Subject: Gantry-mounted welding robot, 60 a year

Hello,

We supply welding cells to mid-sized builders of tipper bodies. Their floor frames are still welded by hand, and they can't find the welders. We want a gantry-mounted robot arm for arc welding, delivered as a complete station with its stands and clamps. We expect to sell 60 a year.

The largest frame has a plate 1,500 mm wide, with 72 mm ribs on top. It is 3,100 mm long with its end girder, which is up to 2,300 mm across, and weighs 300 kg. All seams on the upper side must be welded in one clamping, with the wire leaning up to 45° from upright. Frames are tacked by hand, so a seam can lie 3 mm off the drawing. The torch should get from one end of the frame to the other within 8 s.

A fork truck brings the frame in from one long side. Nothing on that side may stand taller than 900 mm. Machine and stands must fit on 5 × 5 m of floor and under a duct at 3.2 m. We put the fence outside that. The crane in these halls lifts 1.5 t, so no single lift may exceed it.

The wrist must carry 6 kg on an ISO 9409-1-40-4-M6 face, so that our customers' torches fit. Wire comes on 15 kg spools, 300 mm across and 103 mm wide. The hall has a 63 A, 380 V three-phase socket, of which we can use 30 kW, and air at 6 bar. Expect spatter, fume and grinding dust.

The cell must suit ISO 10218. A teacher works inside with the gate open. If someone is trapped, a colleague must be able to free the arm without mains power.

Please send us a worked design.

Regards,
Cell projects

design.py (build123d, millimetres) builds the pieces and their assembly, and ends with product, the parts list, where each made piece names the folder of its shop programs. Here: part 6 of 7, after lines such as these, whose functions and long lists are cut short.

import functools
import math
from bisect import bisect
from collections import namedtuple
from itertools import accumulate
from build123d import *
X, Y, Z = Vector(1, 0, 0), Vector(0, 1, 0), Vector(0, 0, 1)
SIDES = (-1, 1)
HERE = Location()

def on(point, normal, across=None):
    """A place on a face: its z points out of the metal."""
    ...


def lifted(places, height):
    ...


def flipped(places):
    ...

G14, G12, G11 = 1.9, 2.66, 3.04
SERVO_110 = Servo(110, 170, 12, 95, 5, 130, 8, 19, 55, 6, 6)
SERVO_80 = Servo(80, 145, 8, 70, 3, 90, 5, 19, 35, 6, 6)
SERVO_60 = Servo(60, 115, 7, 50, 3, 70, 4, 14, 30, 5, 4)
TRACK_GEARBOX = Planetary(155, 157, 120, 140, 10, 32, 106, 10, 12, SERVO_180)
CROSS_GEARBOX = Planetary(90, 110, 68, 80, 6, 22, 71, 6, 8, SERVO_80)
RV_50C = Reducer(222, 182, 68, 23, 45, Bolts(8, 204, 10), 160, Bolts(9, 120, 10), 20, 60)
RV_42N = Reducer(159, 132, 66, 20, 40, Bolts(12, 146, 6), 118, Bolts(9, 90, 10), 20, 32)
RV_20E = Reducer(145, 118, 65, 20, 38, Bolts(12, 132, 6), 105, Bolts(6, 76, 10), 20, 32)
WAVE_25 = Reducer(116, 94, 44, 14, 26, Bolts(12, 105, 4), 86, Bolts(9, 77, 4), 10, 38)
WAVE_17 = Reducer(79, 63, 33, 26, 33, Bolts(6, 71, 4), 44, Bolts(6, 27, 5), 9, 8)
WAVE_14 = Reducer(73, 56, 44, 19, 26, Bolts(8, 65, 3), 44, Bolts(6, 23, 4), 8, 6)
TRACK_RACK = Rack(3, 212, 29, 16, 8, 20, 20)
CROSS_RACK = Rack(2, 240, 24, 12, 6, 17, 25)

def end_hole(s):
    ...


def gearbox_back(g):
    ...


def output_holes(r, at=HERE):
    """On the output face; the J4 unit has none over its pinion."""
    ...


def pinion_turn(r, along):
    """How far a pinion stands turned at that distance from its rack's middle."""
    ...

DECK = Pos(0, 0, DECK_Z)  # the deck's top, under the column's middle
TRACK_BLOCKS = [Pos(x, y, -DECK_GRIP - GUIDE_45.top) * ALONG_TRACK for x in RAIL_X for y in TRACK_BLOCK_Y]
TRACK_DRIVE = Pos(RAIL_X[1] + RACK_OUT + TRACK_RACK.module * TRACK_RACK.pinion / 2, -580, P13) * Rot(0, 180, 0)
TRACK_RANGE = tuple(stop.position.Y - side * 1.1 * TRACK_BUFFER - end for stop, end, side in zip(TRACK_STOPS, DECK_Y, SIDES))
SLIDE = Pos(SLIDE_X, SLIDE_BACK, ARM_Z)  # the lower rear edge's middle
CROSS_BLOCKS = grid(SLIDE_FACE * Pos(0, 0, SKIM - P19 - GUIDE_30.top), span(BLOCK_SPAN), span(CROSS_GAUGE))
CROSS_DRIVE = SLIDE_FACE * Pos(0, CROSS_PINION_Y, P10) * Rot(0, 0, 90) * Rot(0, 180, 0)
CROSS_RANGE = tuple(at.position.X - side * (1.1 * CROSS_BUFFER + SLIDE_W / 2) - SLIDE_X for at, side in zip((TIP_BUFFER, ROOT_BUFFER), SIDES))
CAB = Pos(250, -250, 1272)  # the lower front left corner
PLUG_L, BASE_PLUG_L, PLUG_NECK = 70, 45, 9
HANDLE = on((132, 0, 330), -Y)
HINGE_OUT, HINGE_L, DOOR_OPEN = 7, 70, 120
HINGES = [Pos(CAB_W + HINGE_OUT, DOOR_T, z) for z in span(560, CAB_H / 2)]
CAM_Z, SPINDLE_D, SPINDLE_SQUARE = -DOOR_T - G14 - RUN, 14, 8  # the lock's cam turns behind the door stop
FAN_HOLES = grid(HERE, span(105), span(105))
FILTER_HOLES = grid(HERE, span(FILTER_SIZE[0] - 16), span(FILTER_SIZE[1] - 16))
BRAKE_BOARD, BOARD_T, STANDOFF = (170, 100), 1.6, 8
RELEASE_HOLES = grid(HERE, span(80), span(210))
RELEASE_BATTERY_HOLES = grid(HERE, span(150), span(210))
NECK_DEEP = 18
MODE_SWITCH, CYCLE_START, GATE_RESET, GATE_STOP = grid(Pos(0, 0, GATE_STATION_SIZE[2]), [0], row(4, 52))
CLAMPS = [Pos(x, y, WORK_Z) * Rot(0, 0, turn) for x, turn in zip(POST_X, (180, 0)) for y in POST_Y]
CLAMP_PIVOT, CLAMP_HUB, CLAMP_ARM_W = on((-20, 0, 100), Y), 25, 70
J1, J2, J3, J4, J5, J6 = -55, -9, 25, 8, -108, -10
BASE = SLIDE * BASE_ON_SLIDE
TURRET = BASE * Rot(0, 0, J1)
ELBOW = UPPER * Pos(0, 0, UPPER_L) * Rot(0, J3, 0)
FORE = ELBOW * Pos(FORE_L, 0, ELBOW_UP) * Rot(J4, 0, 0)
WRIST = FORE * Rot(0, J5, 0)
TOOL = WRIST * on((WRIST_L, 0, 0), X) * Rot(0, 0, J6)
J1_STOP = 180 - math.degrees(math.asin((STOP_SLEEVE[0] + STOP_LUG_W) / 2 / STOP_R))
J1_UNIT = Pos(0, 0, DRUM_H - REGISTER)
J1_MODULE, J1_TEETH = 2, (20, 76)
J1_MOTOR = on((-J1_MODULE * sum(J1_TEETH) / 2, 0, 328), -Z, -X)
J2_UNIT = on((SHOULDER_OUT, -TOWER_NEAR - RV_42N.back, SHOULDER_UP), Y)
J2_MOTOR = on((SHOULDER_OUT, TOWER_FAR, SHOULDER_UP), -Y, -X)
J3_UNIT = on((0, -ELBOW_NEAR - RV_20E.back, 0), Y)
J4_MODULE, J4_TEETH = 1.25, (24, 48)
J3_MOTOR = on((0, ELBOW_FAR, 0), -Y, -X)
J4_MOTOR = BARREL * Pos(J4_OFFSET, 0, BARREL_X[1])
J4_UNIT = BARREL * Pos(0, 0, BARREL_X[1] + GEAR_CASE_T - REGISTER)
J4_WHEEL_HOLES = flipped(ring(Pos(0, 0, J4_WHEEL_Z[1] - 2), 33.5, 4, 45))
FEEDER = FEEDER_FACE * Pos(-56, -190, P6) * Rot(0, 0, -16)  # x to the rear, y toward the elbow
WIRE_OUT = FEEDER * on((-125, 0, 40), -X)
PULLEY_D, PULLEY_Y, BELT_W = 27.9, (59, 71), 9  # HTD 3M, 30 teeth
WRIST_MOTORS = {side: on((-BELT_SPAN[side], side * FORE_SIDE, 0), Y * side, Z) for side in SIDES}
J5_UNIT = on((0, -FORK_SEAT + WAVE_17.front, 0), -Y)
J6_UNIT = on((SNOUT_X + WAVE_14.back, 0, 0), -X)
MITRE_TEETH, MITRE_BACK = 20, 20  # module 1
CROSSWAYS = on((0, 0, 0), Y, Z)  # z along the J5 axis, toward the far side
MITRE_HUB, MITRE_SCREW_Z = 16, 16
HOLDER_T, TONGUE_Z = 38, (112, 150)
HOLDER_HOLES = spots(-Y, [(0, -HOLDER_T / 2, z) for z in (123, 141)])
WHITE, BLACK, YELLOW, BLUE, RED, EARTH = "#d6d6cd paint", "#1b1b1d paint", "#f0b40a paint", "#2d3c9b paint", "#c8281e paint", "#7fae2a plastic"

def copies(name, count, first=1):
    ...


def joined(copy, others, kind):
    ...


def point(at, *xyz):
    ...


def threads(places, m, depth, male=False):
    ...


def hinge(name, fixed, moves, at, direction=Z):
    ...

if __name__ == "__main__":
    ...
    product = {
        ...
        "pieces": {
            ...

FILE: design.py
            "Cross motor screw": {"bought": "ISO4762 M5x16", "finish": "blackened steel"},
            "Cross plate washer": {"bought": "heavy washer DIN 7349 for M8, 8.4 x 21 x 4, hardened", "finish": "blackened steel", "material": "steel C45"},
            "Cross plate screw": {"bought": "ISO4762 M8x30", "finish": "blackened steel"},
            "Cross plate pin": {"bought": "ISO2338 8x24"},
            "Roof grommet": {"bought": "rubber cable grommet for a 120 mm hole", "finish": "black rubber", "material": "rubber EPDM"},
            "Cheek grommet": {"bought": "rubber cable grommet for a 90 mm hole", "finish": "black rubber", "material": "rubber EPDM"},
            "Slide cover": {"folder": "slide_cover", "material": "steel DC01", "finish": WHITE},
            "Slide cover screw, thread lock": {"bought": "ISO7380 M5x12", "finish": "steel"},
            "Boom chain": {"bought": "energy chain 60 x 175, R138, with separators, end brackets and strain relief combs", "finish": "black plastic", "material": "PA6-GF30", "grams": 6000},
            "Boom chain foot": {"bought": "energy chain 60 x 175, R138, with separators, end brackets and strain relief combs", "finish": "zinc steel", "material": "steel DC01"},
            "Boom chain screw, thread lock": {"bought": "ISO7380 M6x16", "finish": "blackened steel"},
            "Boom chain head screw, thread lock": {"bought": "ISO4762 M6x12", "finish": "blackened steel"},
            "Base": {"folder": "base", "material": "ductile iron", "finish": YELLOW},
            "J1 cable tube": {"folder": "j1_cable_tube", "material": "steel C45", "finish": "steel"},
            "J1 stop pin": {"bought": "case-hardened dowel pin ISO 8734 B, 20 m6 x 80", "finish": "steel", "material": "case-hardening steel 16MnCr5"},
            "J1 stop buffer": {"bought": "polyurethane buffer sleeve 20 x 25 x 19, 95 Shore A", "finish": "red rubber", "material": "rubber", "grams": 4},
            "J1 collar O-ring": {"bought": "O-ring 70 x 1.5, NBR", "finish": "black rubber", "material": "rubber NBR"},
            "J1 vent O-ring": {"bought": "O-ring 6 x 1.5, NBR", "finish": "black rubber", "material": "rubber NBR"},
            "Vent plug": {"bought": "sealing screw plug M8", "finish": "zinc steel", "material": "steel C45", "threads": threads([HERE], 8, 8, male=True)},
            "Turret": {"folder": "turret", "material": "ductile iron", "finish": YELLOW},
            "Turret grommet": {"bought": "rubber cable grommet for a 40 mm hole", "finish": "black rubber", "material": "rubber EPDM"},
            "Grease nipple": {"bought": "grease nipple DIN 71412 A M6", "finish": "zinc steel", "material": "steel C45", "threads": threads([HERE], 6, 5.5, male=True)},
            "Grease plug": {"bought": "sealing screw plug M6", "finish": "zinc steel", "material": "steel C45", "threads": threads([HERE], 6, 6, male=True)},
            "J1 tube seal": {"bought": "shaft seal 45 x 75 x 8", "finish": "black rubber", "material": "rubber NBR", "grams": 40},
            "J1 gear bearing outer": {"bought": "deep groove ball bearing 6812, 60 x 78 x 10", "finish": "steel", "material": "bearing steel 100Cr6", "grams": 65},
            "J1 gear bearing inner": {"bought": "deep groove ball bearing 6812, 60 x 78 x 10", "finish": "steel", "material": "bearing steel 100Cr6", "grams": 40},
            "J1 reducer case": {"bought": "hollow cycloidal reducer RV-50C, 32.54:1, with centre gear", "finish": "blackened steel", "material": "alloy steel 42CrMo4", "grams": 7200},
            "J1 reducer hub": {"bought": "hollow cycloidal reducer RV-50C, 32.54:1, with centre gear", "finish": "steel", "material": "alloy steel 42CrMo4", "grams": 6600, "threads": threads(output_holes(RV_50C), 10, 20)},
            "J1 centre gear": {"bought": "hollow cycloidal reducer RV-50C, 32.54:1, with centre gear", "finish": "steel", "material": "alloy steel 42CrMo4", "grams": 2300},
            "J1 O-ring": {"bought": "O-ring 178 x 2, NBR", "finish": "black rubber", "material": "rubber NBR"},
            "J1 case screw": {"bought": "ISO4762 M10x40", "finish": "blackened steel"},
            "J1 hub screw": {"bought": "ISO4762 M10x35", "finish": "blackened steel"},
            "Harness clamp": {"bought": "split rubber cable clamp 60 for seven cables", "finish": "black rubber", "material": "rubber EPDM"},
            "Harness guide": {"bought": "cable protection bush for a 60 mm hole, 38 bore", "finish": "black plastic", "material": "PP"},
            "Motor O-ring 95": {"bought": "O-ring 95 x 1.5, NBR", "finish": "black rubber", "material": "rubber NBR"},
            "J1 motor": {"bought": "AC servo motor 1.2 kW 4 N m 3000 rpm (4500 at most), 110 flange, shaft seal, 24 V brake 8 N m, absolute encoder", "finish": BLACK, "material": "aluminium 6061-T6", "grams": 5200},
            "J1 rotor": {"bought": "AC servo motor 1.2 kW 4 N m 3000 rpm (4500 at most), 110 flange, shaft seal, 24 V brake 8 N m, absolute encoder", "finish": "steel", "material": "steel C45", "grams": 1400, "threads": threads(end_hole(SERVO_110), 6, 15)},
            "J1 pinion": {"folder": "j1_pinion", "material": "case-hardening steel 16MnCr5", "finish": "steel"},
            "J1 pinion washer": {"bought": "shaft end washer 26 x 2.5 for M6", "finish": "blackened steel", "material": "steel C45"},
            "J1 pinion screw, thread lock": {"bought": "ISO4762 M6x16", "finish": "blackened steel"},
            "J1 motor screw": {"bought": "ISO4762 M8x25", "finish": "blackened steel"},
            "J2 reducer case": {"bought": "cycloidal reducer RV-42N, 141:1, with input gear", "finish": YELLOW, "material": "alloy steel 42CrMo4", "grams": 2900},
            "J2 reducer output": {"bought": "cycloidal reducer RV-42N, 141:1, with input gear", "finish": "steel", "material": "alloy steel 42CrMo4", "grams": 3400, "threads": threads(output_holes(RV_42N), 10, 20)},
            "J2 O-ring": {"bought": "O-ring 128 x 2, NBR", "finish": "black rubber", "material": "rubber NBR"},
            "J2 case screw": {"bought": "ISO4762 M6x30", "finish": YELLOW},
            "Upper arm": {"folder": "upper_arm", "material": "aluminium A356", "finish": YELLOW},
            "J2 hub screw": {"bought": "ISO4762 M10x30", "finish": YELLOW},
            "J2 motor": {"bought": "AC servo motor 1.2 kW 4 N m 3000 rpm (4500 at most), 110 flange, shaft seal, 24 V brake 8 N m, absolute encoder", "finish": BLACK, "material": "aluminium 6061-T6", "grams": 5200},
            "J2 rotor": {"bought": "AC servo motor 1.2 kW 4 N m 3000 rpm (4500 at most), 110 flange, shaft seal, 24 V brake 8 N m, absolute encoder", "finish": "steel", "material": "steel C45", "grams": 1400, "threads": threads(end_hole(SERVO_110), 6, 15)},
            "J2 input gear": {"bought": "cycloidal reducer RV-42N, 141:1, with input gear", "finish": "steel", "material": "alloy steel 42CrMo4", "grams": 330},
            "J2 input screw, thread lock": {"bought": "ISO4762 M6x30", "finish": "blackened steel"},
            "J2 motor screw": {"bought": "ISO4762 M8x22", "finish": "blackened steel"},
            "Elbow": {"folder": "elbow", "material": "aluminium A356", "finish": YELLOW},
            "Elbow grommet": {"bought": "rubber cable grommet for a 36 mm hole", "finish": "black rubber", "material": "rubber EPDM"},
            "J3 reducer case": {"bought": "cycloidal reducer RV-20E, 121:1, with input gear", "finish": YELLOW, "material": "alloy steel 42CrMo4", "grams": 2200},
            "J3 reducer output": {"bought": "cycloidal reducer RV-20E, 121:1, with input gear", "finish": "steel", "material": "alloy steel 42CrMo4", "grams": 2500, "threads": threads(output_holes(RV_20E), 10, 20)},
            "J3 O-ring": {"bought": "O-ring 114 x 2, NBR", "finish": "black rubber", "material": "rubber NBR"},
            "J3 case screw": {"bought": "ISO4762 M6x30", "finish": YELLOW},
            "J3 hub screw": {"bought": "ISO4762 M10x30", "finish": YELLOW},
            "Motor O-ring 70": {"bought": "O-ring 70 x 1.5, NBR", "finish": "black rubber", "material": "rubber NBR"},
            "J3 motor": {"bought": "AC servo motor 750 W 2.39 N m 3000 rpm (4500 at most), 80 flange, shaft seal, 24 V brake 3.2 N m, absolute encoder", "finish": BLACK, "material": "aluminium 6061-T6", "grams": 2500},
            "J3 rotor": {"bought": "AC servo motor 750 W 2.39 N m 3000 rpm (4500 at most), 80 flange, shaft seal, 24 V brake 3.2 N m, absolute encoder", "finish": "steel", "material": "steel C45", "grams": 600, "threads": threads(end_hole(SERVO_80), 6, 15)},
            "J3 input gear": {"bought": "cycloidal reducer RV-20E, 121:1, with input gear", "finish": "steel", "material": "alloy steel 42CrMo4", "grams": 330},
            "J3 input screw, thread lock": {"bought": "ISO4762 M6x30", "finish": "blackened steel"},
            "J3 motor screw": {"bought": "ISO4762 M5x18", "finish": "blackened steel"},
            "Forearm": {"folder": "forearm", "material": "aluminium A356", "finish": YELLOW},
            "Wrist housing": {"folder": "wrist_housing", "material": "aluminium A356", "finish": YELLOW},
            "J5 reducer case": {"bought": "strain wave reducer CSG-17-100 with input shaft, 100:1", "finish": "blackened steel", "material": "alloy steel 42CrMo4", "grams": 330},
            "J5 reducer output": {"bought": "strain wave reducer CSG-17-100 with input shaft, 100:1", "finish": "steel", "material": "alloy steel 42CrMo4", "grams": 280, "threads": threads(output_holes(WAVE_17), 5, 9)},
            "J5 wave generator": {"bought": "strain wave reducer CSG-17-100 with input shaft, 100:1", "finish": "steel", "material": "alloy steel 42CrMo4"},
            "J5 case screw": {"bought": "ISO4762 M4x14", "finish": "blackened steel"},
            "J5 hub screw": {"bought": "ISO4762 M5x12", "finish": "blackened steel"},
            "J6 reducer case": {"bought": "strain wave reducer CSG-14-50 with input shaft, 50:1", "finish": YELLOW, "material": "alloy steel 42CrMo4", "grams": 290},
            "J6 reducer output": {"bought": "strain wave reducer CSG-14-50 with input shaft, 50:1", "finish": "steel", "material": "alloy steel 42CrMo4", "grams": 200, "threads": threads(output_holes(WAVE_14), 4, 8)},
            "J6 wave generator": {"bought": "strain wave reducer CSG-14-50 with input shaft, 50:1", "finish": "steel", "material": "alloy steel 42CrMo4"},
            "Bearing carrier": {"folder": "bearing_carrier", "material": "steel C45", "finish": "steel"},
            "Mitre bearing outer": {"bought": "BEARING 626"},
            "Mitre bearing inner": {"bought": "BEARING 626"},
            "Mitre shim": {"bought": "shim ring 6 x 9 x 1, chosen to set the mesh", "finish": "steel", "material": "steel C45"},
            "Mitre gear": {"bought": "mitre gear, module 1, 20 teeth, hardened and ground", "finish": "steel", "material": "case-hardening steel 16MnCr5", "grams": 20, "threads": threads([on((MITRE_HUB / 2, 0, MITRE_SCREW_Z), X)], 3, 5)},
            "Mitre set screw, thread lock": {"bought": "ISO4026 M3x5", "finish": "blackened steel"},
            "Wrist nose": {"folder": "wrist_nose", "material": "aluminium 6061-T6", "finish": YELLOW},
            "J6 case screw": {"bought": "ISO4762 M3x18", "finish": "blackened steel"},
            "Tool flange": {"folder": "tool_flange", "material": "steel C45", "finish": "steel"},
            "Tool flange screw": {"bought": "ISO4762 M4x12", "finish": "blackened steel"},
            "Trunnion": {"folder": "trunnion", "material": "steel C45", "finish": "steel"},
            "Cross shaft seal": {"bought": "shaft seal 8 x 14 x 4", "finish": "black rubber", "material": "rubber NBR", "grams": 1},
            "Cross shaft bearing outer": {"bought": "sealed deep groove ball bearing 688-2RS, 8 x 16 x 5", "finish": "steel", "material": "bearing steel 100Cr6", "grams": 2.7},
            "Cross shaft bearing inner": {"bought": "sealed deep groove ball bearing 688-2RS, 8 x 16 x 5", "finish": "steel", "material": "bearing steel 100Cr6", "grams": 1.3},
            "Cross shaft": {"folder": "cross_shaft", "material": "steel C45", "finish": "steel"},
            "Trunnion screw": {"bought": "ISO4762 M3x10", "finish": "blackened steel"},
            "Bearing cap": {"folder": "bearing_cap", "material": "aluminium 6061-T6", "finish": "aluminium"},
            "J5 bearing outer": {"bought": "sealed deep groove ball bearing 6805-2RS, 25 x 37 x 7", "finish": "steel", "material": "bearing steel 100Cr6", "grams": 15},
            "J5 bearing inner": {"bought": "sealed deep groove ball bearing 6805-2RS, 25 x 37 x 7", "finish": "steel", "material": "bearing steel 100Cr6", "grams": 7},
            "J5 seal": {"bought": "shaft seal 28 x 37 x 4", "finish": "black rubber", "material": "rubber NBR", "grams": 3},
            "Bearing cap screw": {"bought": "ISO4762 M4x14", "finish": "blackened steel"},
            "Pulley": {"bought": "timing pulley HTD 3M, 30 teeth, 9 wide, 8 bore", "finish": "aluminium", "material": "aluminium 6061-T6", "grams": 20, "threads": threads([on((PULLEY_D / 2, 0, 6), X)], 4, 9.9)},
            "Pulley set screw, thread lock": {"bought": "ISO4026 M4x6", "finish": "blackened steel"},
            "Wrist motor plate": {"folder": "wrist_motor_plate", "material": "mild steel S235", "finish": "zinc steel"},
            "J5 motor": {"bought": "AC servo motor 100 W 0.32 N m 3000 rpm (6000 at most), 40 flange, short shaft, 24 V brake 0.32 N m, absolute encoder", "finish": BLACK, "material": "aluminium 6061-T6", "grams": 520},
            "J5 rotor": {"bought": "AC servo motor 100 W 0.32 N m 3000 rpm (6000 at most), 40 flange, short shaft, 24 V brake 0.32 N m, absolute encoder", "finish": "steel", "material": "steel C45", "grams": 130},
            "J5 motor screw": {"bought": "ISO4762 M4x10", "finish": "blackened steel"},
            "Wrist plate screw, thread lock": {"bought": "ISO4762 M4x12", "finish": "blackened steel"},
            "J5 belt": {"bought": "timing belt HTD 390-3M-9, 3 mm pitch", "finish": "black rubber", "material": "rubber", "grams": 10},
            "J6 motor": {"bought": "AC servo motor 100 W 0.32 N m 3000 rpm (6000 at most), 40 flange, short shaft, 24 V brake 0.32 N m, absolute encoder", "finish": BLACK, "material": "aluminium 6061-T6", "grams": 520},
            "J6 rotor": {"bought": "AC servo motor 100 W 0.32 N m 3000 rpm (6000 at most), 40 flange, short shaft, 24 V brake 0.32 N m, absolute encoder", "finish": "steel", "material": "steel C45", "grams": 130},
            "J6 motor screw": {"bought": "ISO4762 M4x10", "finish": "blackened steel"},
            "J6 belt": {"bought": "timing belt HTD 480-3M-9, 3 mm pitch", "finish": "black rubber", "material": "rubber", "grams": 10},
            "J4 reducer ring": {"bought": "hollow strain wave reducer SHG-25-50-2UH, 50:1", "finish": YELLOW, "material": "alloy steel 42CrMo4", "grams": 620},
            "J4 reducer hub": {"bought": "hollow strain wave reducer SHG-25-50-2UH, 50:1", "finish": "steel", "material": "alloy steel 42CrMo4", "grams": 620, "threads": threads(output_holes(WAVE_25), 4, 10)},
            "J4 wave generator": {"bought": "hollow strain wave reducer SHG-25-50-2UH, 50:1", "finish": "steel", "material": "alloy steel 42CrMo4", "grams": 260, "threads": threads(J4_WHEEL_HOLES, 3, 8)},
            "J4 ring screw": {"bought": "ISO4762 M4x20", "finish": "blackened steel"},
            "J4 wheel": {"folder": "j4_wheel", "material": "case-hardening steel 16MnCr5", "finish": "steel"},
            "J4 wheel screw": {"bought": "ISO4762 M3x16", "finish": "blackened steel"},
            "J4 tube seal": {"bought": "shaft seal 22 x 28 x 4", "finish": "black rubber", "material": "rubber NBR", "grams": 2},
            "Gear case": {"folder": "gear_case", "material": "aluminium 6061-T6", "finish": YELLOW},
            "J4 hub screw": {"bought": "ISO4762 M4x45", "finish": "blackened steel"},
            "J4 cable tube": {"folder": "j4_cable_tube", "material": "steel C45", "finish": "steel"},
            "Gear case pin": {"bought": "ISO2338 6x16"},
            "Gear case diamond pin": {"bought": "diamond locating pin 6 x 16, hardened", "finish": "steel", "material": "bearing steel 100Cr6"},
            "Motor O-ring 50": {"bought": "O-ring 50 x 1.5, NBR", "finish": "black rubber", "material": "rubber NBR"},
            "J4 motor": {"bought": "AC servo motor 200 W 0.64 N m 3000 rpm (6000 at most), 60 flange, shaft seal, 24 V brake 1.3 N m, absolute encoder", "finish": BLACK, "material": "aluminium 6061-T6", "grams": 1050},
            "J4 rotor": {"bought": "AC servo motor 200 W 0.64 N m 3000 rpm (6000 at most), 60 flange, shaft seal, 24 V brake 1.3 N m, absolute encoder", "finish": "steel", "material": "steel C45", "grams": 250, "threads": threads(end_hole(SERVO_60), 4, 10)},
            "J4 pinion": {"folder": "j4_pinion", "material": "case-hardening steel 16MnCr5", "finish": "steel"},
            "J4 pinion washer": {"bought": "shaft end washer 20 x 1.5 for M4", "finish": "blackened steel", "material": "steel C45"},
            "J4 pinion screw, thread lock": {"bought": "ISO4762 M4x10", "finish": "blackened steel"},
            "J4 motor screw": {"bought": "ISO4762 M4x14", "finish": "blackened steel"},
            "Gear case screw": {"bought": "ISO4762 M5x45", "finish": "blackened steel"},
            "Side cover": {"folder": "side_cover", "material": "aluminium A356", "finish": YELLOW},
            "Side cover screw": {"bought": "ISO4762 M4x25", "finish": "steel"},
            "Elbow cover": {"folder": "elbow_cover", "material": "aluminium 5052-H32", "finish": YELLOW},
            "Elbow cover screw, thread lock": {"bought": "ISO7380 M5x12", "finish": "blackened steel"},
            "Cover grommet": {"bought": "rubber cable grommet for a 25 mm hole", "finish": "black rubber", "material": "rubber EPDM"},
            "Plug plate": {"folder": "plug_plate", "material": "mild steel S235", "finish": YELLOW},
            "Base plug": {"bought": "round signal connector M25, 24 V 5 A, screened, each with a key position of its own, with its plug", "finish": "steel", "material": "zinc", "grams": 110, "threads": threads([HERE], 25, 9, male=True)},
            "Base motor plug": {"bought": "round hybrid motor connector M32, 380 V 25 A, up to 48 poles, screened, each with a key position of its own, with its plug", "finish": "steel", "material": "zinc", "grams": 190, "threads": threads([HERE], 32, PLUG_NECK, male=True)},
            "Standoff": {"bought": "hexagon standoff M3 x 8, male and female", "finish": "brass", "material": "brass C360", "threads": threads([HERE], 3, 5, male=True) + threads([Pos(0, 0, STANDOFF)], 3, 6)},
            "Battery board": {"folder": "battery_board", "material": "FR4", "finish": "green plastic"},
            "Board screw": {"bought": "ISO7380 M3x6", "finish": "steel"},
            "Plug plate screw, thread lock": {"bought": "ISO4762 M5x12", "finish": "blackened steel"},
            "Foot bolt": {"bought": "ISO4762 M16x45", "finish": "blackened steel"},
            "Foot pin": {"bought": "ISO2338 12x40"},
            "Foot diamond pin": {"bought": "diamond locating pin 12 x 40, hardened", "finish": "steel", "material": "bearing steel 100Cr6"},
            "Cable guard": {"folder": "cable_guard", "material": "mild steel S235", "finish": YELLOW},
            "Hose post": {"folder": "hose_post", "material": "mild steel S235", "finish": YELLOW},
            "Guard screw, thread lock": {"bought": "ISO4762 M8x16", "finish": "blackened steel"},
            "Spool plate": {"folder": "spool_plate", "material": "mild steel S235", "finish": YELLOW},
            "Spool plate screw": {"bought": "ISO4762 M8x20", "finish": "blackened steel"},
            "Spool case": {"bought": "wire spool case with braked hub and a 15 kg spool of 1.2 mm wire", "finish": "black plastic", "material": "PP", "grams": 16500},
            "Spool screw": {"bought": "ISO4762 M8x30", "finish": "blackened steel"},
            "Feeder plate": {"folder": "feeder_plate", "material": "aluminium 5052-H32", "finish": YELLOW},
            "Feeder plate screw": {"bought": "ISO4762 M6x16", "finish": "blackened steel"},
            "Wire feeder": {"bought": "four-roll wire feeder, 24 V 90 W, insulated, with gas valve", "finish": BLACK, "material": "aluminium 6061-T6", "grams": 4200, "threads": threads([FEEDER.inverse() * WIRE_OUT], 22, 16)},
            "Feeder screw, thread lock": {"bought": "ISO4762 M6x16", "finish": "blackened steel"},
            "Feeder nut": {"bought": "ISO4032 M6", "finish": "zinc steel"},
            "Torch plug": {"bought": "Euro central connector of the torch lead", "finish": "#2f6db8 plastic", "material": "PA6-GF30", "grams": 320, "threads": threads([HERE], 22, 14, male=True)},
            "Flange pin": {"bought": "ISO2338 6x12"},
            "Torch adapter": {"folder": "torch_adapter", "material": "aluminium 6061-T6", "finish": "aluminium"},
            "Adapter screw": {"bought": "ISO4762 M6x16", "finish": "blackened steel"},
            "Collision sensor": {"bought": "torch collision sensor with switch, insulated", "finish": "aluminium", "material": "aluminium 6061-T6", "grams": 750, "threads": threads(lifted(HOLDER_HOLES, 12 - HOLDER_T), 6, 12)},
            "Sensor screw": {"bought": "ISO4762 M5x30", "finish": "blackened steel"},
            "Torch holder": {"folder": "torch_holder", "material": "aluminium 6061-T6", "finish": "aluminium"},
            "Holder screw": {"bought": "ISO4762 M6x30", "finish": "blackened steel"},
            "Torch body": {"bought": "robot MIG torch 350 A, air cooled, 22 degree neck", "finish": "#2f6db8 plastic", "material": "PA6-GF30", "grams": 450},
            "Swan neck": {"bought": "robot MIG torch 350 A, air cooled, 22 degree neck", "finish": "brass", "material": "brass C360", "grams": 280},
            "Clamp screw": {"bought": "ISO4762 M6x30", "finish": "blackened steel"},
            "Seam finder": {"bought": "laser seam finder, 24 V 6 W", "finish": BLACK, "material": "aluminium 6061-T6", "grams": 600},
            "Finder screw, thread lock": {"bought": "ISO4762 M5x14", "finish": "blackened steel"},
            "Stand foot": {"folder": "stand_foot", "material": "mild steel S235", "finish": WHITE},
            "Cage stand": {"folder": "cage_stand", "material": "mild steel S235", "finish": WHITE},
            "Cage rail": {"folder": "cage_rail", "material": "mild steel S235", "finish": WHITE},
            "Cage post": {"folder": "cage_post", "material": "mild steel S235", "finish": WHITE},
            "Cage tie": {"folder": "cage_tie", "material": "mild steel S235", "finish": WHITE},
            "Shelf": {"folder": "shelf", "material": "mild steel S235", "finish": WHITE},
            "Cage screw, thread lock": {"bought": "ISO4762 M10x30", "finish": "blackened steel"},
            "Welder": {"bought": "inverter welding power source 500 A, 380 V 25 kVA", "finish": "#f2c50f paint", "material": "steel DC01", "grams": 48000},
            "Welder front": {"bought": "inverter welding power source 500 A, 380 V 25 kVA", "finish": "black plastic", "material": "ABS V0", "grams": 2500},
            "Welder screw, thread lock": {"bought": "ISO4762 M6x12", "finish": "blackened steel"},
            "Oiler tray": {"folder": "oiler_tray", "material": "mild steel S235", "finish": WHITE},
            "Oiler tray screw, thread lock": {"bought": "ISO4762 M8x20", "finish": "blackened steel"},
            "Oiler tank": {"bought": "central lubricator 2 l, 24 V 25 W, with timer and five metered outlets", "finish": "#b9a23c plastic", "material": "PC", "grams": 2200},
            "Oiler pump": {"bought": "central lubricator 2 l, 24 V 25 W, with timer and five metered outlets", "finish": BLUE, "material": "ABS", "grams": 1800},
            "Oiler screw, nylon patch": {"bought": "ISO4762 M6x12", "finish": "blackened steel"},
            "Cleaner foot": {"folder": "cleaner_foot", "material": "mild steel S235", "finish": WHITE},
            "Cleaner post": {"folder": "cleaner_post", "material": "mild steel S235", "finish": WHITE},
            "Cleaner table": {"folder": "cleaner_table", "material": "mild steel S235", "finish": WHITE},
            "Cleaner stand screw, thread lock": {"bought": "ISO4762 M10x30", "finish": "blackened steel"},
            "Torch cleaner": {"bought": "torch cleaning station, pneumatic, 24 V", "finish": BLUE, "material": "aluminium 6061-T6", "grams": 9500},
            "Cleaner screw": {"bought": "ISO4762 M8x16", "finish": "blackened steel"},
            "Cabinet floor": {"folder": "cabinet_floor", "material": "mild steel S235", "finish": WHITE},
            "Cabinet shell": {"folder": "cabinet_shell", "material": "steel DC01", "finish": WHITE},
            "Panel rail": {"folder": "panel_rail", "material": "mild steel S235", "finish": WHITE},
            "Button strip": {"folder": "button_strip", "material": "steel DC01", "finish": WHITE},
            "Door stop": {"folder": "door_stop", "material": "steel DC01", "finish": WHITE},
            "Door lip": {"folder": "door_lip", "material": "steel DC01", "finish": WHITE},
            "Cabinet roof": {"folder": "cabinet_roof", "material": "steel DC01", "finish": WHITE},
            "Cabinet screw, thread lock": {"bought": "ISO4762 M8x14", "finish": "blackened steel"},
            "Plug": {"bought": "round signal connector M25, 24 V 5 A, screened, each with a key position of its own, with its plug", "finish": "steel", "material": "zinc", "grams": 160, "threads": threads([HERE], 25, 9, male=True)},
            "Motor plug": {"bought": "round hybrid motor connector M32, 380 V 25 A, up to 48 poles, screened, each with a key position of its own, with its plug", "finish": "steel", "material": "zinc", "grams": 260, "threads": threads([HERE], 32, PLUG_NECK, male=True)},
            "Cable gland": {"bought": "cable gland M32 with strain relief", "finish": "steel", "material": "brass C360", "grams": 150, "threads": threads([HERE], 32, PLUG_NECK, male=True)},
            "Mounting panel": {"folder": "mounting_panel", "material": "mild steel S235", "finish": "zinc steel"},
            "Large servo drive": {"bought": "servo drive 380 V 3 kW, 27 A peak, with braking resistor and safe torque off", "finish": "dark grey plastic", "material": "ABS V0", "grams": 2700},
            "Small servo drive": {"bought": "servo drive 220 V 750 W, 17 A peak, with safe torque off", "finish": "dark grey plastic", "material": "ABS V0", "grams": 1300},
            "Motion controller": {"bought": "eight-axis robot controller with welder interface, 24 V 40 W", "finish": "dark grey plastic", "material": "ABS V0", "grams": 1800},
            "Power supply": {"bought": "power supply 24 V 10 A", "finish": "dark grey plastic", "material": "ABS V0", "grams": 1000},
            "Contactor": {"bought": "contactor 380 V 32 A, 24 V coil, with a 10 A auxiliary contact and a mirror contact", "finish": "dark grey plastic", "material": "ABS V0", "grams": 550},
            "Safety relay": {"bought": "two-channel safety relay, 24 V, with five safety contacts and a monitored reset", "finish": "dark grey plastic", "material": "ABS V0", "grams": 300},
            "Welder breaker": {"bought": "circuit breaker 380 V D50 A, three poles", "finish": "dark grey plastic", "material": "ABS V0", "grams": 380},
            "Drive breaker": {"bought": "circuit breaker 380 V C20 A, three poles", "finish": "dark grey plastic", "material": "ABS V0", "grams": 380},
            "Supply breaker": {"bought": "circuit breaker 380 V C6 A, three poles", "finish": "dark grey plastic", "material": "ABS V0", "grams": 380},
            "Earth bar": {"bought": "protective earth busbar 63 A", "finish": "brass", "material": "brass C360", "grams": 300},
            "Device screw, nylon patch": {"bought": "ISO7380 M4x8", "finish": "steel"},
            "Brake board": {"folder": "brake_board", "material": "FR4", "finish": "green plastic"},
            "Panel screw, thread lock": {"bought": "ISO7380 M6x12", "finish": "steel"},
            "Cabinet fan": {"bought": "filter fan 120 x 38, 24 V 10 W, with finger guard", "finish": "black plastic", "material": "PA6 V0", "grams": 300, "threads": threads(flipped(FAN_HOLES), 4, 10)},
            "Fan screw, nylon patch": {"bought": "ISO7380 M4x10", "finish": "steel"},
            "Exhaust filter": {"bought": "cabinet exhaust filter 230 x 125 with its mat, IP54", "finish": "black plastic", "material": "ABS V0", "grams": 220, "threads": threads(flipped(FILTER_HOLES), 4, 10)},
            "Isolator": {"bought": "main isolator switch 380 V 63 A", "finish": "black plastic", "material": "PA6 V0", "grams": 70, "threads": threads([HERE], 22, NECK_DEEP, male=True)},
            "Isolator body": {"bought": "main isolator switch 380 V 63 A", "finish": "black plastic", "material": "PA6 V0", "grams": 260, "threads": threads([Pos(0, 0, -G14)], 22, NECK_DEEP)},
            "Stop button": {"bought": "emergency stop button 22 mm, two channels", "finish": "red plastic", "material": "PA6 V0", "grams": 70, "threads": threads([HERE], 22, NECK_DEEP, male=True)},
            "Stop button collar": {"bought": "emergency stop button 22 mm, two channels", "finish": "yellow plastic", "material": "PA6 V0", "grams": 5},
            "Start button": {"bought": "push button 22 mm, 24 V", "finish": "green plastic", "material": "PA6 V0", "grams": 40, "threads": threads([HERE], 22, NECK_DEEP, male=True)},
            "Lamp": {"bought": "signal lamp 22 mm, 24 V 0.5 W", "finish": "#8c2438 plastic", "material": "PC", "grams": 25, "threads": threads([HERE], 22, NECK_DEEP, male=True)},
            "Panel nut": {"bought": "panel nut M22 x 1.5", "finish": "black plastic", "material": "PA6-GF30", "grams": 5, "threads": threads([HERE], 22, 6)},
            "Cabinet door": {"folder": "cabinet_door", "material": "steel DC01", "finish": WHITE},
            "Door gasket": {"bought": "two-part polyurethane gasket foam, a bead 10 x 4", "finish": "black rubber", "material": "foam", "grams": 30},
            "Rating plate": {"bought": "self-adhesive rating plate 78 x 50", "finish": "aluminium", "material": "aluminium 5052-H32"},
            "Door handle": {"bought": "quarter-turn cabinet lock with detent and adjustable cam", "finish": "black plastic", "material": "PA6-GF30", "grams": 60, "threads": threads([HERE], 22, NECK_DEEP, male=True)},
            "Door lever": {"bought": "quarter-turn cabinet lock with detent and adjustable cam", "finish": "black plastic", "material": "zinc", "grams": 140, "threads": threads([on((0, 0, CAM_Z - 2.8), -Z)], 6, 10)},
            "Door cam": {"bought": "quarter-turn cabinet lock with detent and adjustable cam", "finish": "zinc steel", "material": "steel DC01"},
            "Door cam screw, thread lock": {"bought": "ISO7380 M6x8", "finish": "steel"},
            "Pendant hook": {"folder": "pendant_hook", "material": "steel DC01", "finish": WHITE},
            "Hook screw, thread lock": {"bought": "ISO7380 M4x8", "finish": "steel"},
            "Hook nut": {"bought": "ISO4032 M4", "finish": "zinc steel"},
            "Hinge leaf": {"bought": "weld-on cabinet hinge 70 mm, 120 degrees", "finish": WHITE, "material": "mild steel S235"},
            "Door leaf": {"bought": "weld-on cabinet hinge 70 mm, 120 degrees", "finish": WHITE, "material": "mild steel S235"},
            "Pendant": {"bought": "teach pendant with a two-channel stop button and a two-channel three-position enabling switch, 24 V", "finish": "#c4cad2 plastic", "material": "ABS", "grams": 1300},
            "Brake release station": {"bought": "control station with nine hold-to-run push buttons, 24 V 4 A", "finish": "dark grey plastic", "material": "ABS V0", "grams": 750, "threads": threads(flipped(RELEASE_HOLES), 4, 10)},
            "Release battery": {"bought": "sealed standby battery 24 V 7 Ah in its case, with charger fed by 24 V 0.5 A, fuse, diode and lead", "finish": "dark grey plastic", "material": "ABS V0", "grams": 6500, "threads": threads(flipped(RELEASE_BATTERY_HOLES), 4, 10)},
            "Release station screw, nylon patch": {"bought": "ISO7380 M4x10", "finish": "steel"},
            "Mains plug": {"bought": "mains plug IEC 60309, 380 V / 220 V 63 A, five poles", "finish": "red plastic", "material": "PA6 V0", "grams": 750},
            "Hose plug": {"bought": "quick coupling plug for a 10 mm hose", "finish": "brass", "material": "brass C360", "grams": 70},
            "Gate station": {"bought": "four-way control station with a two-channel emergency stop and a reset button, 24 V, for the cell's fence", "finish": "yellow plastic", "material": "ABS V0", "grams": 520, "threads": threads([MODE_SWITCH, CYCLE_START], 22, NECK_DEEP + 2)},
            "Mode switch": {"bought": "key selector switch 22 mm, automatic and teach, with three changeover contacts, 24 V", "finish": "steel", "material": "zinc", "grams": 90, "threads": threads([HERE], 22, NECK_DEEP, male=True)},
            "Cycle start button": {"bought": "push button 22 mm, 24 V", "finish": "green plastic", "material": "PA6 V0", "grams": 40, "threads": threads([HERE], 22, NECK_DEEP, male=True)},
            "Gate switch": {"bought": "coded two-channel safety switch, 24 V, for the cell's gate", "finish": "red plastic", "material": "PA6 V0", "grams": 120},
        },
        "bodies": {
            "track": [*copies("Foot plate", 14), *copies("Levelling nut", 28), *copies("Levelling screw", 28), *copies("Bed beam", 2), *copies("Cross member", 5), *copies("Outrigger", 3), *copies("Rail pad", 2),
                "Rack pad-1", "Rear rack pad-1", *copies("Tread bearer", 5), *copies("Tread rib", 16), *copies("Beam end", 4), *copies("Track stop", 4), *copies("Track stop screw", 16), *copies("Limit flag", 2),
                *copies("Track rail", 2), *copies("Track rail screw", 76), *copies("Track rack", 2), *copies("Track rack screw", 32), *copies("Tread plate", 4),
                *copies("Tread screw, thread lock", 24), *copies("Track buffer", 4), "Chain trough-1", *copies("Trough screw, thread lock", 6), *copies("Stand post", 4),
                *copies("Stand girder", 2), *copies("Stand cap", 4), "Clamp valve-1", *copies("Valve screw", 2), "Work-1", *copies("Clamp body", 4),
                *copies("Clamp foot screw", 16), "Return clamp-1", "Track chain foot-1", *copies("Track chain screw, thread lock", 2), *copies("Track chain nut", 2),
                "Mains plug-1", *copies("Hose plug", 3), "Gate station-1", "Mode switch-1", "Cycle start button-1", "Gate switch-1", *copies("Earth stud", 2, 6)],
            "carriage": [*copies("Track block", 4), "Deck-1", "Chain arm-1", "Track chain plate-1", *copies("Deck screw", 16), "Limit switch-1", "Track motor plate-1",
                "Track gearbox-1", *copies("Track gearbox screw", 4), "Track guard ring-1", "Track guard tube-1", "Track guard floor-1", "Track motor-1", *copies("Track motor screw", 4), *copies("Track plate screw", 4), "Track chain-1",
                *copies("Track chain head screw, thread lock", 2), "Column foot-1", "Column face-1", "Column boom wall-1", "Column cabinet wall-1",
                *copies("Column diaphragm", 3), "Column face-2", "Column cap-1", "Boom seat-1", *copies("Column rib", 2), *copies("Column heel", 2),
                *copies("Perch beam", 2), *copies("Perch leg", 4), *copies("Perch plate", 2), "Earth stud-1", *copies("Column bolt", 12), "Inlet grommet-1",
                "Hose grommet-1", "Boom back-1", "Boom bottom-1", "Boom top-1", *copies("Boom diaphragm", 3), "Boom front-1", "Boom cap-1", "Boom flange-1",
                *copies("Boom top gusset", 2), *copies("Boom knee", 2), "Lower pad-1", "Upper pad-1", "Chain tray-1", *copies("Boom bolt", 8), *copies("Cross rail", 2),
                *copies("Cross rail screw", 42), "Cross rack-1", *copies("Cross rack screw", 12), *copies("Cam strip", 2), *copies("Cam screw", 4), "Buffer foot-1",
                "Buffer lug-1", *copies("Bracket screw", 4), "Tip lug-1", *copies("Tip lug screw", 4), *copies("Cross buffer", 2), "Boom chain foot-1",
                *copies("Boom chain screw, thread lock", 2), *copies("Stand foot", 2), *copies("Cage stand", 2), *copies("Cage rail", 2), *copies("Cage post", 4),
                *copies("Cage tie", 4), "Shelf-1", *copies("Cage rail", 2, 3), *copies("Cage screw, thread lock", 4), "Welder-1", "Welder front-1",
                *copies("Welder screw, thread lock", 4), "Oiler tray-1", *copies("Oiler tray screw, thread lock", 2), "Oiler tank-1", "Oiler pump-1",
                *copies("Oiler screw, nylon patch", 2), "Cleaner foot-1", "Cleaner post-1", "Cleaner table-1", *copies("Cleaner stand screw, thread lock", 4),
                "Torch cleaner-1", *copies("Cleaner screw", 4), "Cabinet floor-1", "Cabinet shell-1", *copies("Panel rail", 2), "Button strip-1", *copies("Door stop", 2),
                *copies("Earth stud", 2, 3), "Cabinet roof-1", *copies("Cabinet screw, thread lock", 4), *copies("Plug", 10), *copies("Motor plug", 4), *copies("Cable gland", 2),
                "Mounting panel-1", *copies("Large servo drive", 3), *copies("Small servo drive", 5), "Motion controller-1", "Power supply-1", *copies("Contactor", 2),
                *copies("Safety relay", 2), "Welder breaker-1", "Drive breaker-1", "Supply breaker-1", "Earth bar-1", *copies("Device screw, nylon patch", 36),
                *copies("Standoff", 8, 5), "Brake board-1", "Battery board-2", *copies("Board screw", 8, 5), *copies("Panel screw, thread lock", 4), "Cabinet fan-1",
                "Exhaust filter-1", *copies("Fan screw, nylon patch", 8), "Isolator-1", "Isolator body-1", "Stop button-1", "Stop button collar-1", "Start button-1", *copies("Lamp", 6),
                *copies("Panel nut", 8), *copies("Hinge leaf", 2), *copies("Door lip", 2), *copies("Track plate washer", 4), *copies("Track plate pin", 2), *copies("Frame pin", 4),
                "Duct liner-1", "Riser edging-1", *copies("Cam dog", 2), *copies("Dog screw, thread lock", 4), *copies("Buffer nut", 2),
                *copies("Line clip", 3), *copies("Line clip screw, nylon patch", 3), "Brake release station-1", "Release battery-1", *copies("Release station screw, nylon patch", 8)],
            "clamp 1": ["Clamp arm-1"],
            "clamp 2": ["Clamp arm-2"],
            "clamp 3": ["Clamp arm-3"],
            "clamp 4": ["Clamp arm-4"],
            "track pinion": ["Track gearbox output-1", "Track pinion-1", "Track pinion washer-1", "Track pinion screw, thread lock-1"],
            "track rotor": ["Track gearbox input-1", "Track rotor-1"],
            "slide": [*copies("Cross block", 4), "Slide floor-1", "Slide back-1", *copies("Slide cheek", 2), "Slide roof-1", "Chain mast-1", "Cross chain plate-1",
                *copies("Slide screw", 16), "Oil distributor-1", *copies("Distributor screw, thread lock", 2), *copies("Limit switch", 2, 2), "Cross motor plate-1", "Cross gearbox-1",
                *copies("Cross gearbox screw", 4), "Cross guard ring-1", "Cross guard tube-1", "Cross motor-1", *copies("Cross motor screw", 4), *copies("Cross plate screw", 4), "Roof grommet-1", "Cheek grommet-1",
                "Slide cover-1", *copies("Slide cover screw, thread lock", 6), "Boom chain-1", *copies("Boom chain head screw, thread lock", 2), "Base-1",
                "J1 reducer hub-1", *copies("J1 hub screw", 9), "Harness clamp-1", "Plug plate-1", "Earth stud-2", "Base plug-1", *copies("Base motor plug", 2), *copies("Standoff", 4),
                "Battery board-1", *copies("Board screw", 4), *copies("Plug plate screw, thread lock", 4), *copies("Foot bolt", 4), "Foot pin-1", "Foot diamond pin-1",
                *copies("Cross plate washer", 4), *copies("Cross plate pin", 2), "J1 cable tube-1", "J1 stop pin-1", "J1 stop buffer-1", "J1 collar O-ring-1", "J1 vent O-ring-1",
                "Harness guide-1", "Vent plug-1"],
            "cross pinion": ["Cross gearbox output-1", "Cross pinion-1", "Cross pinion washer-1", "Cross pinion screw, thread lock-1"],
            "cross rotor": ["Cross gearbox input-1", "Cross rotor-1"],
            "turret": ["Turret-1", *copies("Turret grommet", 2), *copies("Grease nipple", 2), "Grease plug-1", "J1 tube seal-1", "J1 gear bearing outer-1", "J1 reducer case-1",
                "J1 O-ring-1", *copies("J1 case screw", 8), "Motor O-ring 95-1", "J1 motor-1", *copies("J1 motor screw", 4), "J2 reducer case-1", "J2 O-ring-1",
                *copies("J2 case screw", 12), "Motor O-ring 95-2", "J2 motor-1", *copies("J2 motor screw", 4), "Cable guard-1", "Hose post-1",
                *copies("Guard screw, thread lock", 2), "Spool plate-1", *copies("Spool plate screw", 2), "Spool case-1", *copies("Spool screw", 3)],
            "J1 input": ["J1 centre gear-1", "J1 gear bearing inner-1"],
            "J1 rotor": ["J1 rotor-1", "J1 pinion-1", "J1 pinion washer-1", "J1 pinion screw, thread lock-1"],
            "upper arm": ["J2 reducer output-1", "Upper arm-1", *copies("J2 hub screw", 9), "J3 reducer output-1", *copies("J3 hub screw", 6)],
            "J2 rotor": ["J2 rotor-1", "J2 input gear-1", "J2 input screw, thread lock-1"],
            "elbow": ["Elbow-1", "Elbow grommet-1", "Grease nipple-3", "Grease nipple-5", "Grease plug-2", "Grease plug-4", "J3 reducer case-1", "J3 O-ring-1", *copies("J3 case screw", 12),
                "Motor O-ring 70-1", "J3 motor-1", *copies("J3 motor screw", 4), "J4 reducer hub-1", "Gear case-1", *copies("J4 hub screw", 7), "J4 motor-1",
                *copies("J4 motor screw", 4), *copies("Gear case screw", 6), "Elbow cover-1", *copies("Elbow cover screw, thread lock", 4), "Cover grommet-1",
                "Feeder plate-1", *copies("Feeder plate screw", 3), "Wire feeder-1", *copies("Feeder screw, thread lock", 4), *copies("Feeder nut", 4), "Torch plug-1",
                "J4 cable tube-1", "Gear case pin-1", "Gear case diamond pin-1", "Motor O-ring 50-1"],
            "J3 rotor": ["J3 rotor-1", "J3 input gear-1", "J3 input screw, thread lock-1"],
            "forearm": ["Forearm-1", "J5 reducer case-1", *copies("J5 case screw", 6), "Bearing cap-1", "J5 bearing outer-1", "J5 seal-1", *copies("Bearing cap screw", 6),
                "Wrist motor plate-1", "J5 motor-1", *copies("J5 motor screw", 4), *copies("Wrist plate screw, thread lock", 4), "J5 belt-1", "Wrist motor plate-2",
                "J6 motor-1", *copies("J6 motor screw", 4), *copies("Wrist plate screw, thread lock", 4, 5), "J6 belt-1", "J4 reducer ring-1",
                *copies("J4 ring screw", 12), *copies("Side cover", 2), *copies("Side cover screw", 8)],
            "wrist": ["Wrist housing-1", "J5 reducer output-1", *copies("J5 hub screw", 6), "J6 reducer case-1", "Wrist nose-1", *copies("J6 case screw", 8),
                "Trunnion-1", *copies("Cross shaft bearing outer", 2), *copies("Trunnion screw", 4), "J5 bearing inner-1", "Bearing carrier-1", "Mitre bearing outer-1",
                "Cross shaft seal-1", "Grease nipple-4", "Grease plug-3"],
            "J5 input": ["J5 wave generator-1", "Pulley-1", "Pulley set screw, thread lock-1"],
            "flange": ["J6 reducer output-1", "Tool flange-1", *copies("Tool flange screw", 6), "Flange pin-1", "Torch adapter-1", *copies("Adapter screw", 4),
                "Collision sensor-1", *copies("Sensor screw", 4), "Torch holder-1", *copies("Holder screw", 2), "Torch body-1", "Swan neck-1", "Clamp screw-1",
                "Seam finder-1", *copies("Finder screw, thread lock", 2)],
            "J6 input": ["J6 wave generator-1", "Mitre bearing inner-1", "Mitre shim-1", "Mitre gear-1", "Mitre set screw, thread lock-1"],
            "cross shaft": [*copies("Cross shaft bearing inner", 2), "Cross shaft-1", "Mitre gear-2", "Mitre set screw, thread lock-2", "Pulley-2",
                "Pulley set screw, thread lock-2"],
            "J5 rotor": ["J5 rotor-1", "Pulley-3", "Pulley set screw, thread lock-3"],
            "J6 rotor": ["J6 rotor-1", "Pulley-4", "Pulley set screw, thread lock-4"],
            "J4 input": ["J4 wave generator-1", "J4 wheel-1", *copies("J4 wheel screw", 4), "J4 tube seal-1"],
            "J4 rotor": ["J4 rotor-1", "J4 pinion-1", "J4 pinion washer-1", "J4 pinion screw, thread lock-1"],

            "door": ["Cabinet door-1", "Earth stud-5", "Door handle-1", "Panel nut-9", "Pendant hook-1", *copies("Hook screw, thread lock", 2), *copies("Hook nut", 2),
                *copies("Door leaf", 2), "Pendant-1", "Door gasket-1", "Rating plate-1"],
            "door latch": ["Door lever-1", "Door cam-1", "Door cam screw, thread lock-1"],
        },
        "joins": [
            *joined("Bed beam-1", [*copies("Foot plate", 5), *copies("Cross member", 5), *copies("Rail pad", 2), *copies("Tread bearer", 5), *copies("Beam end", 2), *copies("Limit flag", 2)], "weld"),
            *joined("Bed beam-2", [*copies("Foot plate", 5, 6), *copies("Cross member", 5), *copies("Outrigger", 3), "Rack pad-1", "Rear rack pad-1", *copies("Tread bearer", 5), *copies("Beam end", 2, 3)], "weld"),
            ["Earth stud-6", "Outrigger-3", "weld"],
            ["Earth stud-7", "Chain trough-1", "weld"],
            *joined("Tread bearer-1", ["Tread rib-1", "Tread rib-5", "Tread rib-9", "Tread rib-13"], "weld"),
            *joined("Tread bearer-2", [*copies("Tread rib", 2), *copies("Tread rib", 2, 5), *copies("Tread rib", 2, 9), *copies("Tread rib", 2, 13)], "weld"),
            *joined("Tread bearer-3", [*copies("Tread rib", 2, 2), *copies("Tread rib", 2, 6), *copies("Tread rib", 2, 10), *copies("Tread rib", 2, 14)], "weld"),
            *joined("Tread bearer-4", [*copies("Tread rib", 2, 3), *copies("Tread rib", 2, 7), *copies("Tread rib", 2, 11), *copies("Tread rib", 2, 15)], "weld"),
            *joined("Tread bearer-5", ["Tread rib-4", "Tread rib-8", "Tread rib-12", "Tread rib-16"], "weld"),
            *joined("Stand post-1", ["Stand girder-1", "Stand cap-1", "Foot plate-11"], "weld"),
            *joined("Stand post-2", ["Stand girder-2", "Stand cap-2", "Foot plate-12"], "weld"),
            *joined("Stand post-3", ["Stand girder-1", "Stand cap-3", "Foot plate-13"], "weld"),
            *joined("Stand post-4", ["Stand girder-2", "Stand cap-4", "Foot plate-14"], "weld"),
            ["Work-1", "Stand cap-1", "rests"],
            ["Work-1", "Stand cap-2", "rests"],
            ["Work-1", "Stand cap-3", "rests"],
            ["Work-1", "Stand cap-4", "rests"],
            ["Return clamp-1", "Work-1", "magnet"],
            *joined("Chain arm-1", ["Deck-1", "Track chain plate-1"], "weld"),
            *joined("Deck-1", [*copies("Track plate pin", 2), *copies("Frame pin", 2)], "press"),
            *joined("Column diaphragm-1", ["Column face-1", "Column boom wall-1", "Column cabinet wall-1"], "weld"),
            *joined("Column diaphragm-2", ["Column face-1", "Column boom wall-1", "Column cabinet wall-1"], "weld"),
            *joined("Column diaphragm-3", ["Column face-1", "Column boom wall-1", "Column cabinet wall-1"], "weld"),
            *joined("Column foot-1", [*copies("Column face", 2), "Column boom wall-1", "Column cabinet wall-1", *copies("Column rib", 2), *copies("Column heel", 2)], "weld"),
            *joined("Column cap-1", [*copies("Column face", 2), "Column boom wall-1", "Column cabinet wall-1"], "weld"),
            *joined("Column boom wall-1", [*copies("Column face", 2), "Boom seat-1", *copies("Column rib", 2)], "weld"),
            *joined("Column cabinet wall-1", [*copies("Column face", 2), *copies("Column heel", 2), *copies("Perch beam", 2)], "weld"),
            *joined("Perch leg-1", ["Perch beam-1", "Perch plate-1"], "weld"),
            *joined("Perch leg-2", ["Perch beam-2", "Perch plate-1"], "weld"),
            *joined("Perch leg-3", ["Perch beam-1", "Perch plate-2"], "weld"),
            *joined("Perch leg-4", ["Perch beam-2", "Perch plate-2"], "weld"),
            ["Earth stud-1", "Column cabinet wall-1", "weld"],
            ["Inlet grommet-1", "Column cabinet wall-1", "press"],
            ["Hose grommet-1", "Column face-2", "press"],
            *joined("Boom seat-1", ["Duct liner-1", *copies("Frame pin", 2, 3)], "press"),
            ["Riser edging-1", "Boom top-1", "press"],
            *joined("Boom diaphragm-1", ["Boom back-1", "Boom bottom-1", "Boom top-1"], "weld"),
            *joined("Boom diaphragm-2", ["Boom back-1", "Boom bottom-1", "Boom top-1"], "weld"),
            *joined("Boom diaphragm-3", ["Boom back-1", "Boom bottom-1", "Boom top-1"], "weld"),
            *joined("Boom back-1", ["Boom bottom-1", "Boom top-1", "Boom cap-1", "Boom flange-1"], "weld"),
            *joined("Boom front-1", ["Boom bottom-1", "Boom top-1", "Boom cap-1", "Boom flange-1", "Lower pad-1", "Upper pad-1"], "weld"),
            *joined("Boom top-1", ["Boom flange-1", *copies("Boom top gusset", 2)], "weld"),
            *joined("Boom bottom-1", ["Boom flange-1", *copies("Boom knee", 2)], "weld"),
            *joined("Boom flange-1", [*copies("Boom top gusset", 2), *copies("Boom knee", 2)], "weld"),
            ["Chain tray-1", "Boom top-1", "weld"],
            ["Buffer lug-1", "Buffer foot-1", "weld"],
            *joined("Track guard tube-1", ["Track guard ring-1", "Track guard floor-1"], "weld"),
            ["Cross guard tube-1", "Cross guard ring-1", "weld"],
            *joined("Slide cheek-1", ["Slide floor-1", "Slide back-1", "Slide roof-1"], "weld"),
            *joined("Slide cheek-2", ["Slide floor-1", "Slide back-1", "Slide roof-1"], "weld"),
            *joined("Slide back-1", ["Slide floor-1", "Slide roof-1"], "weld"),
            *joined("Chain mast-1", ["Slide roof-1", "Cross chain plate-1"], "weld"),
            ["Roof grommet-1", "Slide roof-1", "press"],
            ["Cheek grommet-1", "Slide cheek-2", "press"],
            *joined("Slide back-1", copies("Cross plate pin", 2), "press"),
            *joined("Slide floor-1", ["Foot pin-1", "Foot diamond pin-1"], "press"),
            *joined("Base-1", ["J1 cable tube-1", "J1 stop pin-1"], "press"),
            ["J1 stop buffer-1", "J1 stop pin-1", "press"],
            ["J1 gear bearing inner-1", "J1 centre gear-1", "press"],
            ["Turret grommet-1", "Turret-1", "press"],
            ["Turret grommet-2", "Turret-1", "press"],
            ["J1 tube seal-1", "Turret-1", "press"],
            ["Harness clamp-1", "Base-1", "press"],
            ["Harness guide-1", "Base-1", "press"],
            ["Elbow grommet-1", "Elbow-1", "press"],
            *joined("Elbow-1", ["Gear case pin-1", "Gear case diamond pin-1"], "press"),
            ["J4 cable tube-1", "Gear case-1", "press"],
            ["J4 tube seal-1", "J4 wheel-1", "press"],
            ["Mitre bearing outer-1", "Bearing carrier-1", "press"],
            ["Mitre bearing inner-1", "J6 wave generator-1", "press"],
            ["Cross shaft bearing outer-1", "Trunnion-1", "press"],
            ["Cross shaft bearing inner-1", "Cross shaft-1", "press"],
            ["Cross shaft bearing outer-2", "Trunnion-1", "press"],
            ["Cross shaft bearing inner-2", "Cross shaft-1", "press"],
            ["J5 bearing inner-1", "Trunnion-1", "press"],
            ["Cross shaft seal-1", "Trunnion-1", "press"],
            ["J5 seal-1", "Bearing cap-1", "press"],
            ["Cover grommet-1", "Elbow cover-1", "press"],
            ["Earth stud-2", "Plug plate-1", "weld"],
            ["Hose post-1", "Cable guard-1", "weld"],
            ["Flange pin-1", "Tool flange-1", "press"],
            ["Torch body-1", "Torch holder-1", "clamp"],
            *joined("Cage stand-1", ["Stand foot-1", *copies("Cage rail", 2), "Shelf-1"], "weld"),
            *joined("Cage stand-2", ["Stand foot-2", *copies("Cage rail", 2), "Shelf-1"], "weld"),
            *joined("Cage post-1", ["Cage rail-1", "Cage rail-3", *copies("Cage tie", 2)], "weld"),
            *joined("Cage post-2", ["Cage rail-2", "Cage rail-4", *copies("Cage tie", 2)], "weld"),
            *joined("Cage post-3", ["Cage rail-1", "Cage rail-3", *copies("Cage tie", 2, 3)], "weld"),
            *joined("Cage post-4", ["Cage rail-2", "Cage rail-4", *copies("Cage tie", 2, 3)], "weld"),
            *joined("Cleaner post-1", ["Cleaner foot-1", "Cleaner table-1"], "weld"),
            ["Earth stud-3", "Cabinet floor-1", "weld"],
            ["Earth stud-4", "Cabinet floor-1", "weld"],
            *joined("Cabinet shell-1", ["Cabinet floor-1", "Cabinet roof-1", *copies("Panel rail", 2)], "weld"),
            *joined("Button strip-1", ["Cabinet floor-1", "Cabinet roof-1", "Door stop-1"], "weld"),
            ["Earth stud-5", "Cabinet door-1", "weld"],
            ["Door stop-2", "Cabinet shell-1", "weld"],
            ["Door lip-1", "Cabinet floor-1", "weld"],
            *joined("Door lip-2", ["Cabinet roof-1", "Door stop-1"], "weld"),
            *joined("Cabinet door-1", ["Door gasket-1", "Rating plate-1"], "glue"),
            ["Hinge leaf-1", "Cabinet shell-1", "weld"],
            ["Hinge leaf-2", "Cabinet shell-1", "weld"],
            ["Door leaf-1", "Cabinet door-1", "weld"],
            ["Door leaf-2", "Cabinet door-1", "weld"],
            ["Pendant-1", "Pendant hook-1", "rests"],
        ],
        "joints": [
            {"name": "track", "type": "slide", "on": "track", "moves": "carriage", "at": point(DECK * TRACK_BLOCKS[0]), "axis": list(Y), "range": TRACK_RANGE},
            {"name": "cross", "type": "slide", "on": "carriage", "moves": "slide", "at": point(SLIDE * CROSS_BLOCKS[0]), "axis": list(X), "range": CROSS_RANGE},
            hinge("J1", "slide", "turret", BASE * J1_UNIT),
            hinge("J2", "turret", "upper arm", TURRET * J2_UNIT),
            hinge("J3", "upper arm", "elbow", ELBOW * J3_UNIT),
            hinge("J4", "elbow", "forearm", ELBOW * J4_UNIT),
            hinge("J5", "forearm", "wrist", FORE, Y),
            hinge("J6", "wrist", "flange", TOOL),
            hinge("track pinion", "carriage", "track pinion", DECK * TRACK_DRIVE),
            hinge("track rotor", "carriage", "track rotor", DECK * TRACK_DRIVE * gearbox_back(TRACK_GEARBOX)),
            hinge("cross pinion", "slide", "cross pinion", SLIDE * CROSS_DRIVE),
            hinge("cross rotor", "slide", "cross rotor", SLIDE * CROSS_DRIVE * gearbox_back(CROSS_GEARBOX)),
            hinge("J1 input", "turret", "J1 input", TURRET * J1_UNIT),
            hinge("J1 rotor", "turret", "J1 rotor", TURRET * J1_MOTOR, -Z),
            hinge("J2 rotor", "turret", "J2 rotor", TURRET * J2_MOTOR, -Z),
            hinge("J3 rotor", "elbow", "J3 rotor", ELBOW * J3_MOTOR, -Z),
            hinge("J4 input", "elbow", "J4 input", ELBOW * J4_UNIT),
            hinge("J4 rotor", "elbow", "J4 rotor", ELBOW * J4_MOTOR),
            hinge("J5 input", "forearm", "J5 input", FORE * J5_UNIT, -Z),
            hinge("J5 rotor", "forearm", "J5 rotor", FORE * WRIST_MOTORS[-1], -Z),
            hinge("J6 input", "wrist", "J6 input", WRIST * J6_UNIT, -Z),
            hinge("cross shaft", "wrist", "cross shaft", WRIST * CROSSWAYS * Pos(0, 0, MITRE_BACK)),
            hinge("J6 rotor", "forearm", "J6 rotor", FORE * WRIST_MOTORS[1]),
            {**hinge("door", "carriage", "door", CAB * HINGES[0]), "range": [0, DOOR_OPEN], "after": {"door latch": 90}, "holds_by": "hand"},
            {**hinge("door latch", "door", "door latch", CAB * HANDLE), "range": [0, 90], "holds_by": ["Door lever-1", "Door handle-1"]},
            *[{**hinge(f"clamp {k}", "track", f"clamp {k}", at * CLAMP_PIVOT), "range": [0, 90], "holds_by": [f"Clamp arm-{k}", f"Clamp body-{k}"]} for k, at in enumerate(CLAMPS, 1)],
        ],
        "stops": [
            {"joint": "track", "at": TRACK_RANGE[0], "between": ["Deck-1", "Track buffer-1"]},
            {"joint": "track", "at": TRACK_RANGE[1], "between": ["Deck-1", "Track buffer-2"]},
            {"joint": "cross", "at": CROSS_RANGE[0], "between": ["Slide back-1", "Cross buffer-1"]},
            {"joint": "cross", "at": CROSS_RANGE[1], "between": ["Slide back-1", "Cross buffer-2"]},
            *[{"joint": "J1", "at": side * J1_STOP - J1, "between": ["Turret-1", "J1 stop buffer-1"]} for side in SIDES],  # the controller keeps to 170 degrees
            {"joint": "door", "at": 0, "between": ["Cabinet door-1", "Door stop-1"]},
            {"joint": "door", "at": DOOR_OPEN, "between": ["Door leaf-1", "Hinge leaf-1"]},
            *[{"joint": "door latch", "at": at, "between": ["Door lever-1", "Door handle-1"]} for at in (0, 90)],
            *[{"joint": f"clamp {k}", "at": at, "between": [f"Clamp arm-{k}", other]} for k in range(1, len(CLAMPS) + 1) for at, other in ((0, "Work-1"), (90, f"Clamp body-{k}"))],
        ],
        "couples": [
            {"follows": "track pinion", "drive": "track", "ratio": pinion_turn(TRACK_RACK, 1), "between": ["Track pinion-1", "Track rack-1"], "unit": True},
            {"follows": "track rotor", "drive": "track pinion", "ratio": 15, "between": ["Track gearbox input-1", "Track gearbox output-1"], "unit": True},
            {"follows": "cross pinion", "drive": "cross", "ratio": pinion_turn(CROSS_RACK, -1), "between": ["Cross pinion-1", "Cross rack-1"], "unit": True},
            {"follows": "cross rotor", "drive": "cross pinion", "ratio": 30, "between": ["Cross gearbox input-1", "Cross gearbox output-1"], "unit": True},
            {"follows": "J1 input", "drive": "J1", "ratio": 32.54, "between": ["J1 centre gear-1", "J1 reducer hub-1"], "unit": True},
            {"follows": "J1 rotor", "drive": "J1 input", "ratio": -J1_TEETH[1] / J1_TEETH[0], "between": ["J1 pinion-1", "J1 centre gear-1"]},
            {"follows": "J2 rotor", "drive": "J2", "ratio": 141, "between": ["J2 input gear-1", "J2 reducer output-1"], "unit": True},
            {"follows": "J3 rotor", "drive": "J3", "ratio": -121, "between": ["J3 input gear-1", "J3 reducer output-1"], "unit": True},
            {"follows": "J4 input", "drive": "J4", "ratio": -50, "between": ["J4 wave generator-1", "J4 reducer ring-1"], "unit": True},
            {"follows": "J4 rotor", "drive": "J4 input", "ratio": -J4_TEETH[1] / J4_TEETH[0], "between": ["J4 pinion-1", "J4 wheel-1"]},
            {"follows": "J5 input", "drive": "J5", "ratio": -100, "between": ["J5 wave generator-1", "J5 reducer output-1"], "unit": True},
            {"follows": "J5 rotor", "drive": "J5 input", "between": ["Pulley-3", "Pulley-1"], "belt": "J5 belt-1"},
            {"follows": "J6 input", "drive": "J6", "ratio": -50, "between": ["J6 wave generator-1", "J6 reducer output-1"], "unit": True},
            # The J6 belt passes J5, so the J6 motor also turns once with each turn of J5; the ratios hold with J5 at rest
            {"follows": "cross shaft", "drive": "J6 input", "ratio": -1, "between": ["Mitre gear-2", "Mitre gear-1"]},
            {"follows": "J6 rotor", "drive": "cross shaft", "between": ["Pulley-4", "Pulley-2"], "belt": "J6 belt-1"},
        ],
        "drives": [
            {"joint": "track", "by": ["Track motor-1", "Track rotor-1"], "rated": 4300, "peak": 11000, "speed": 500, "brake": True},
            {"joint": "cross", "by": ["Cross motor-1", "Cross rotor-1"], "rated": 2500, "peak": 6000, "speed": 250, "brake": True},
            {"joint": "J1", "by": ["J1 motor-1", "J1 rotor-1"], "rated": 385, "peak": 1150, "speed": 150, "brake": True},
            {"joint": "J2", "by": ["J2 motor-1", "J2 rotor-1"], "rated": 412, "peak": 1029, "speed": 160, "brake": True},
            {"joint": "J3", "by": ["J3 motor-1", "J3 rotor-1"], "rated": 167, "peak": 412, "speed": 170, "brake": True},
            {"joint": "J4", "by": ["J4 motor-1", "J4 rotor-1"], "rated": 39, "peak": 98, "speed": 340, "brake": True},
            {"joint": "J5", "by": ["J5 motor-1", "J5 rotor-1"], "rated": 22, "peak": 65, "speed": 340, "brake": True},
            {"joint": "J6", "by": ["J6 motor-1", "J6 rotor-1"], "rated": 7, "peak": 23, "speed": 520, "brake": True, "with": "J5"},
        ],
        "tools": [{"on": "Tool flange-1", "at": point(TOOL), "payload_kg": 6}],
        "carries": [{"on": ["Slide floor-1"], "newtons": 3500}],
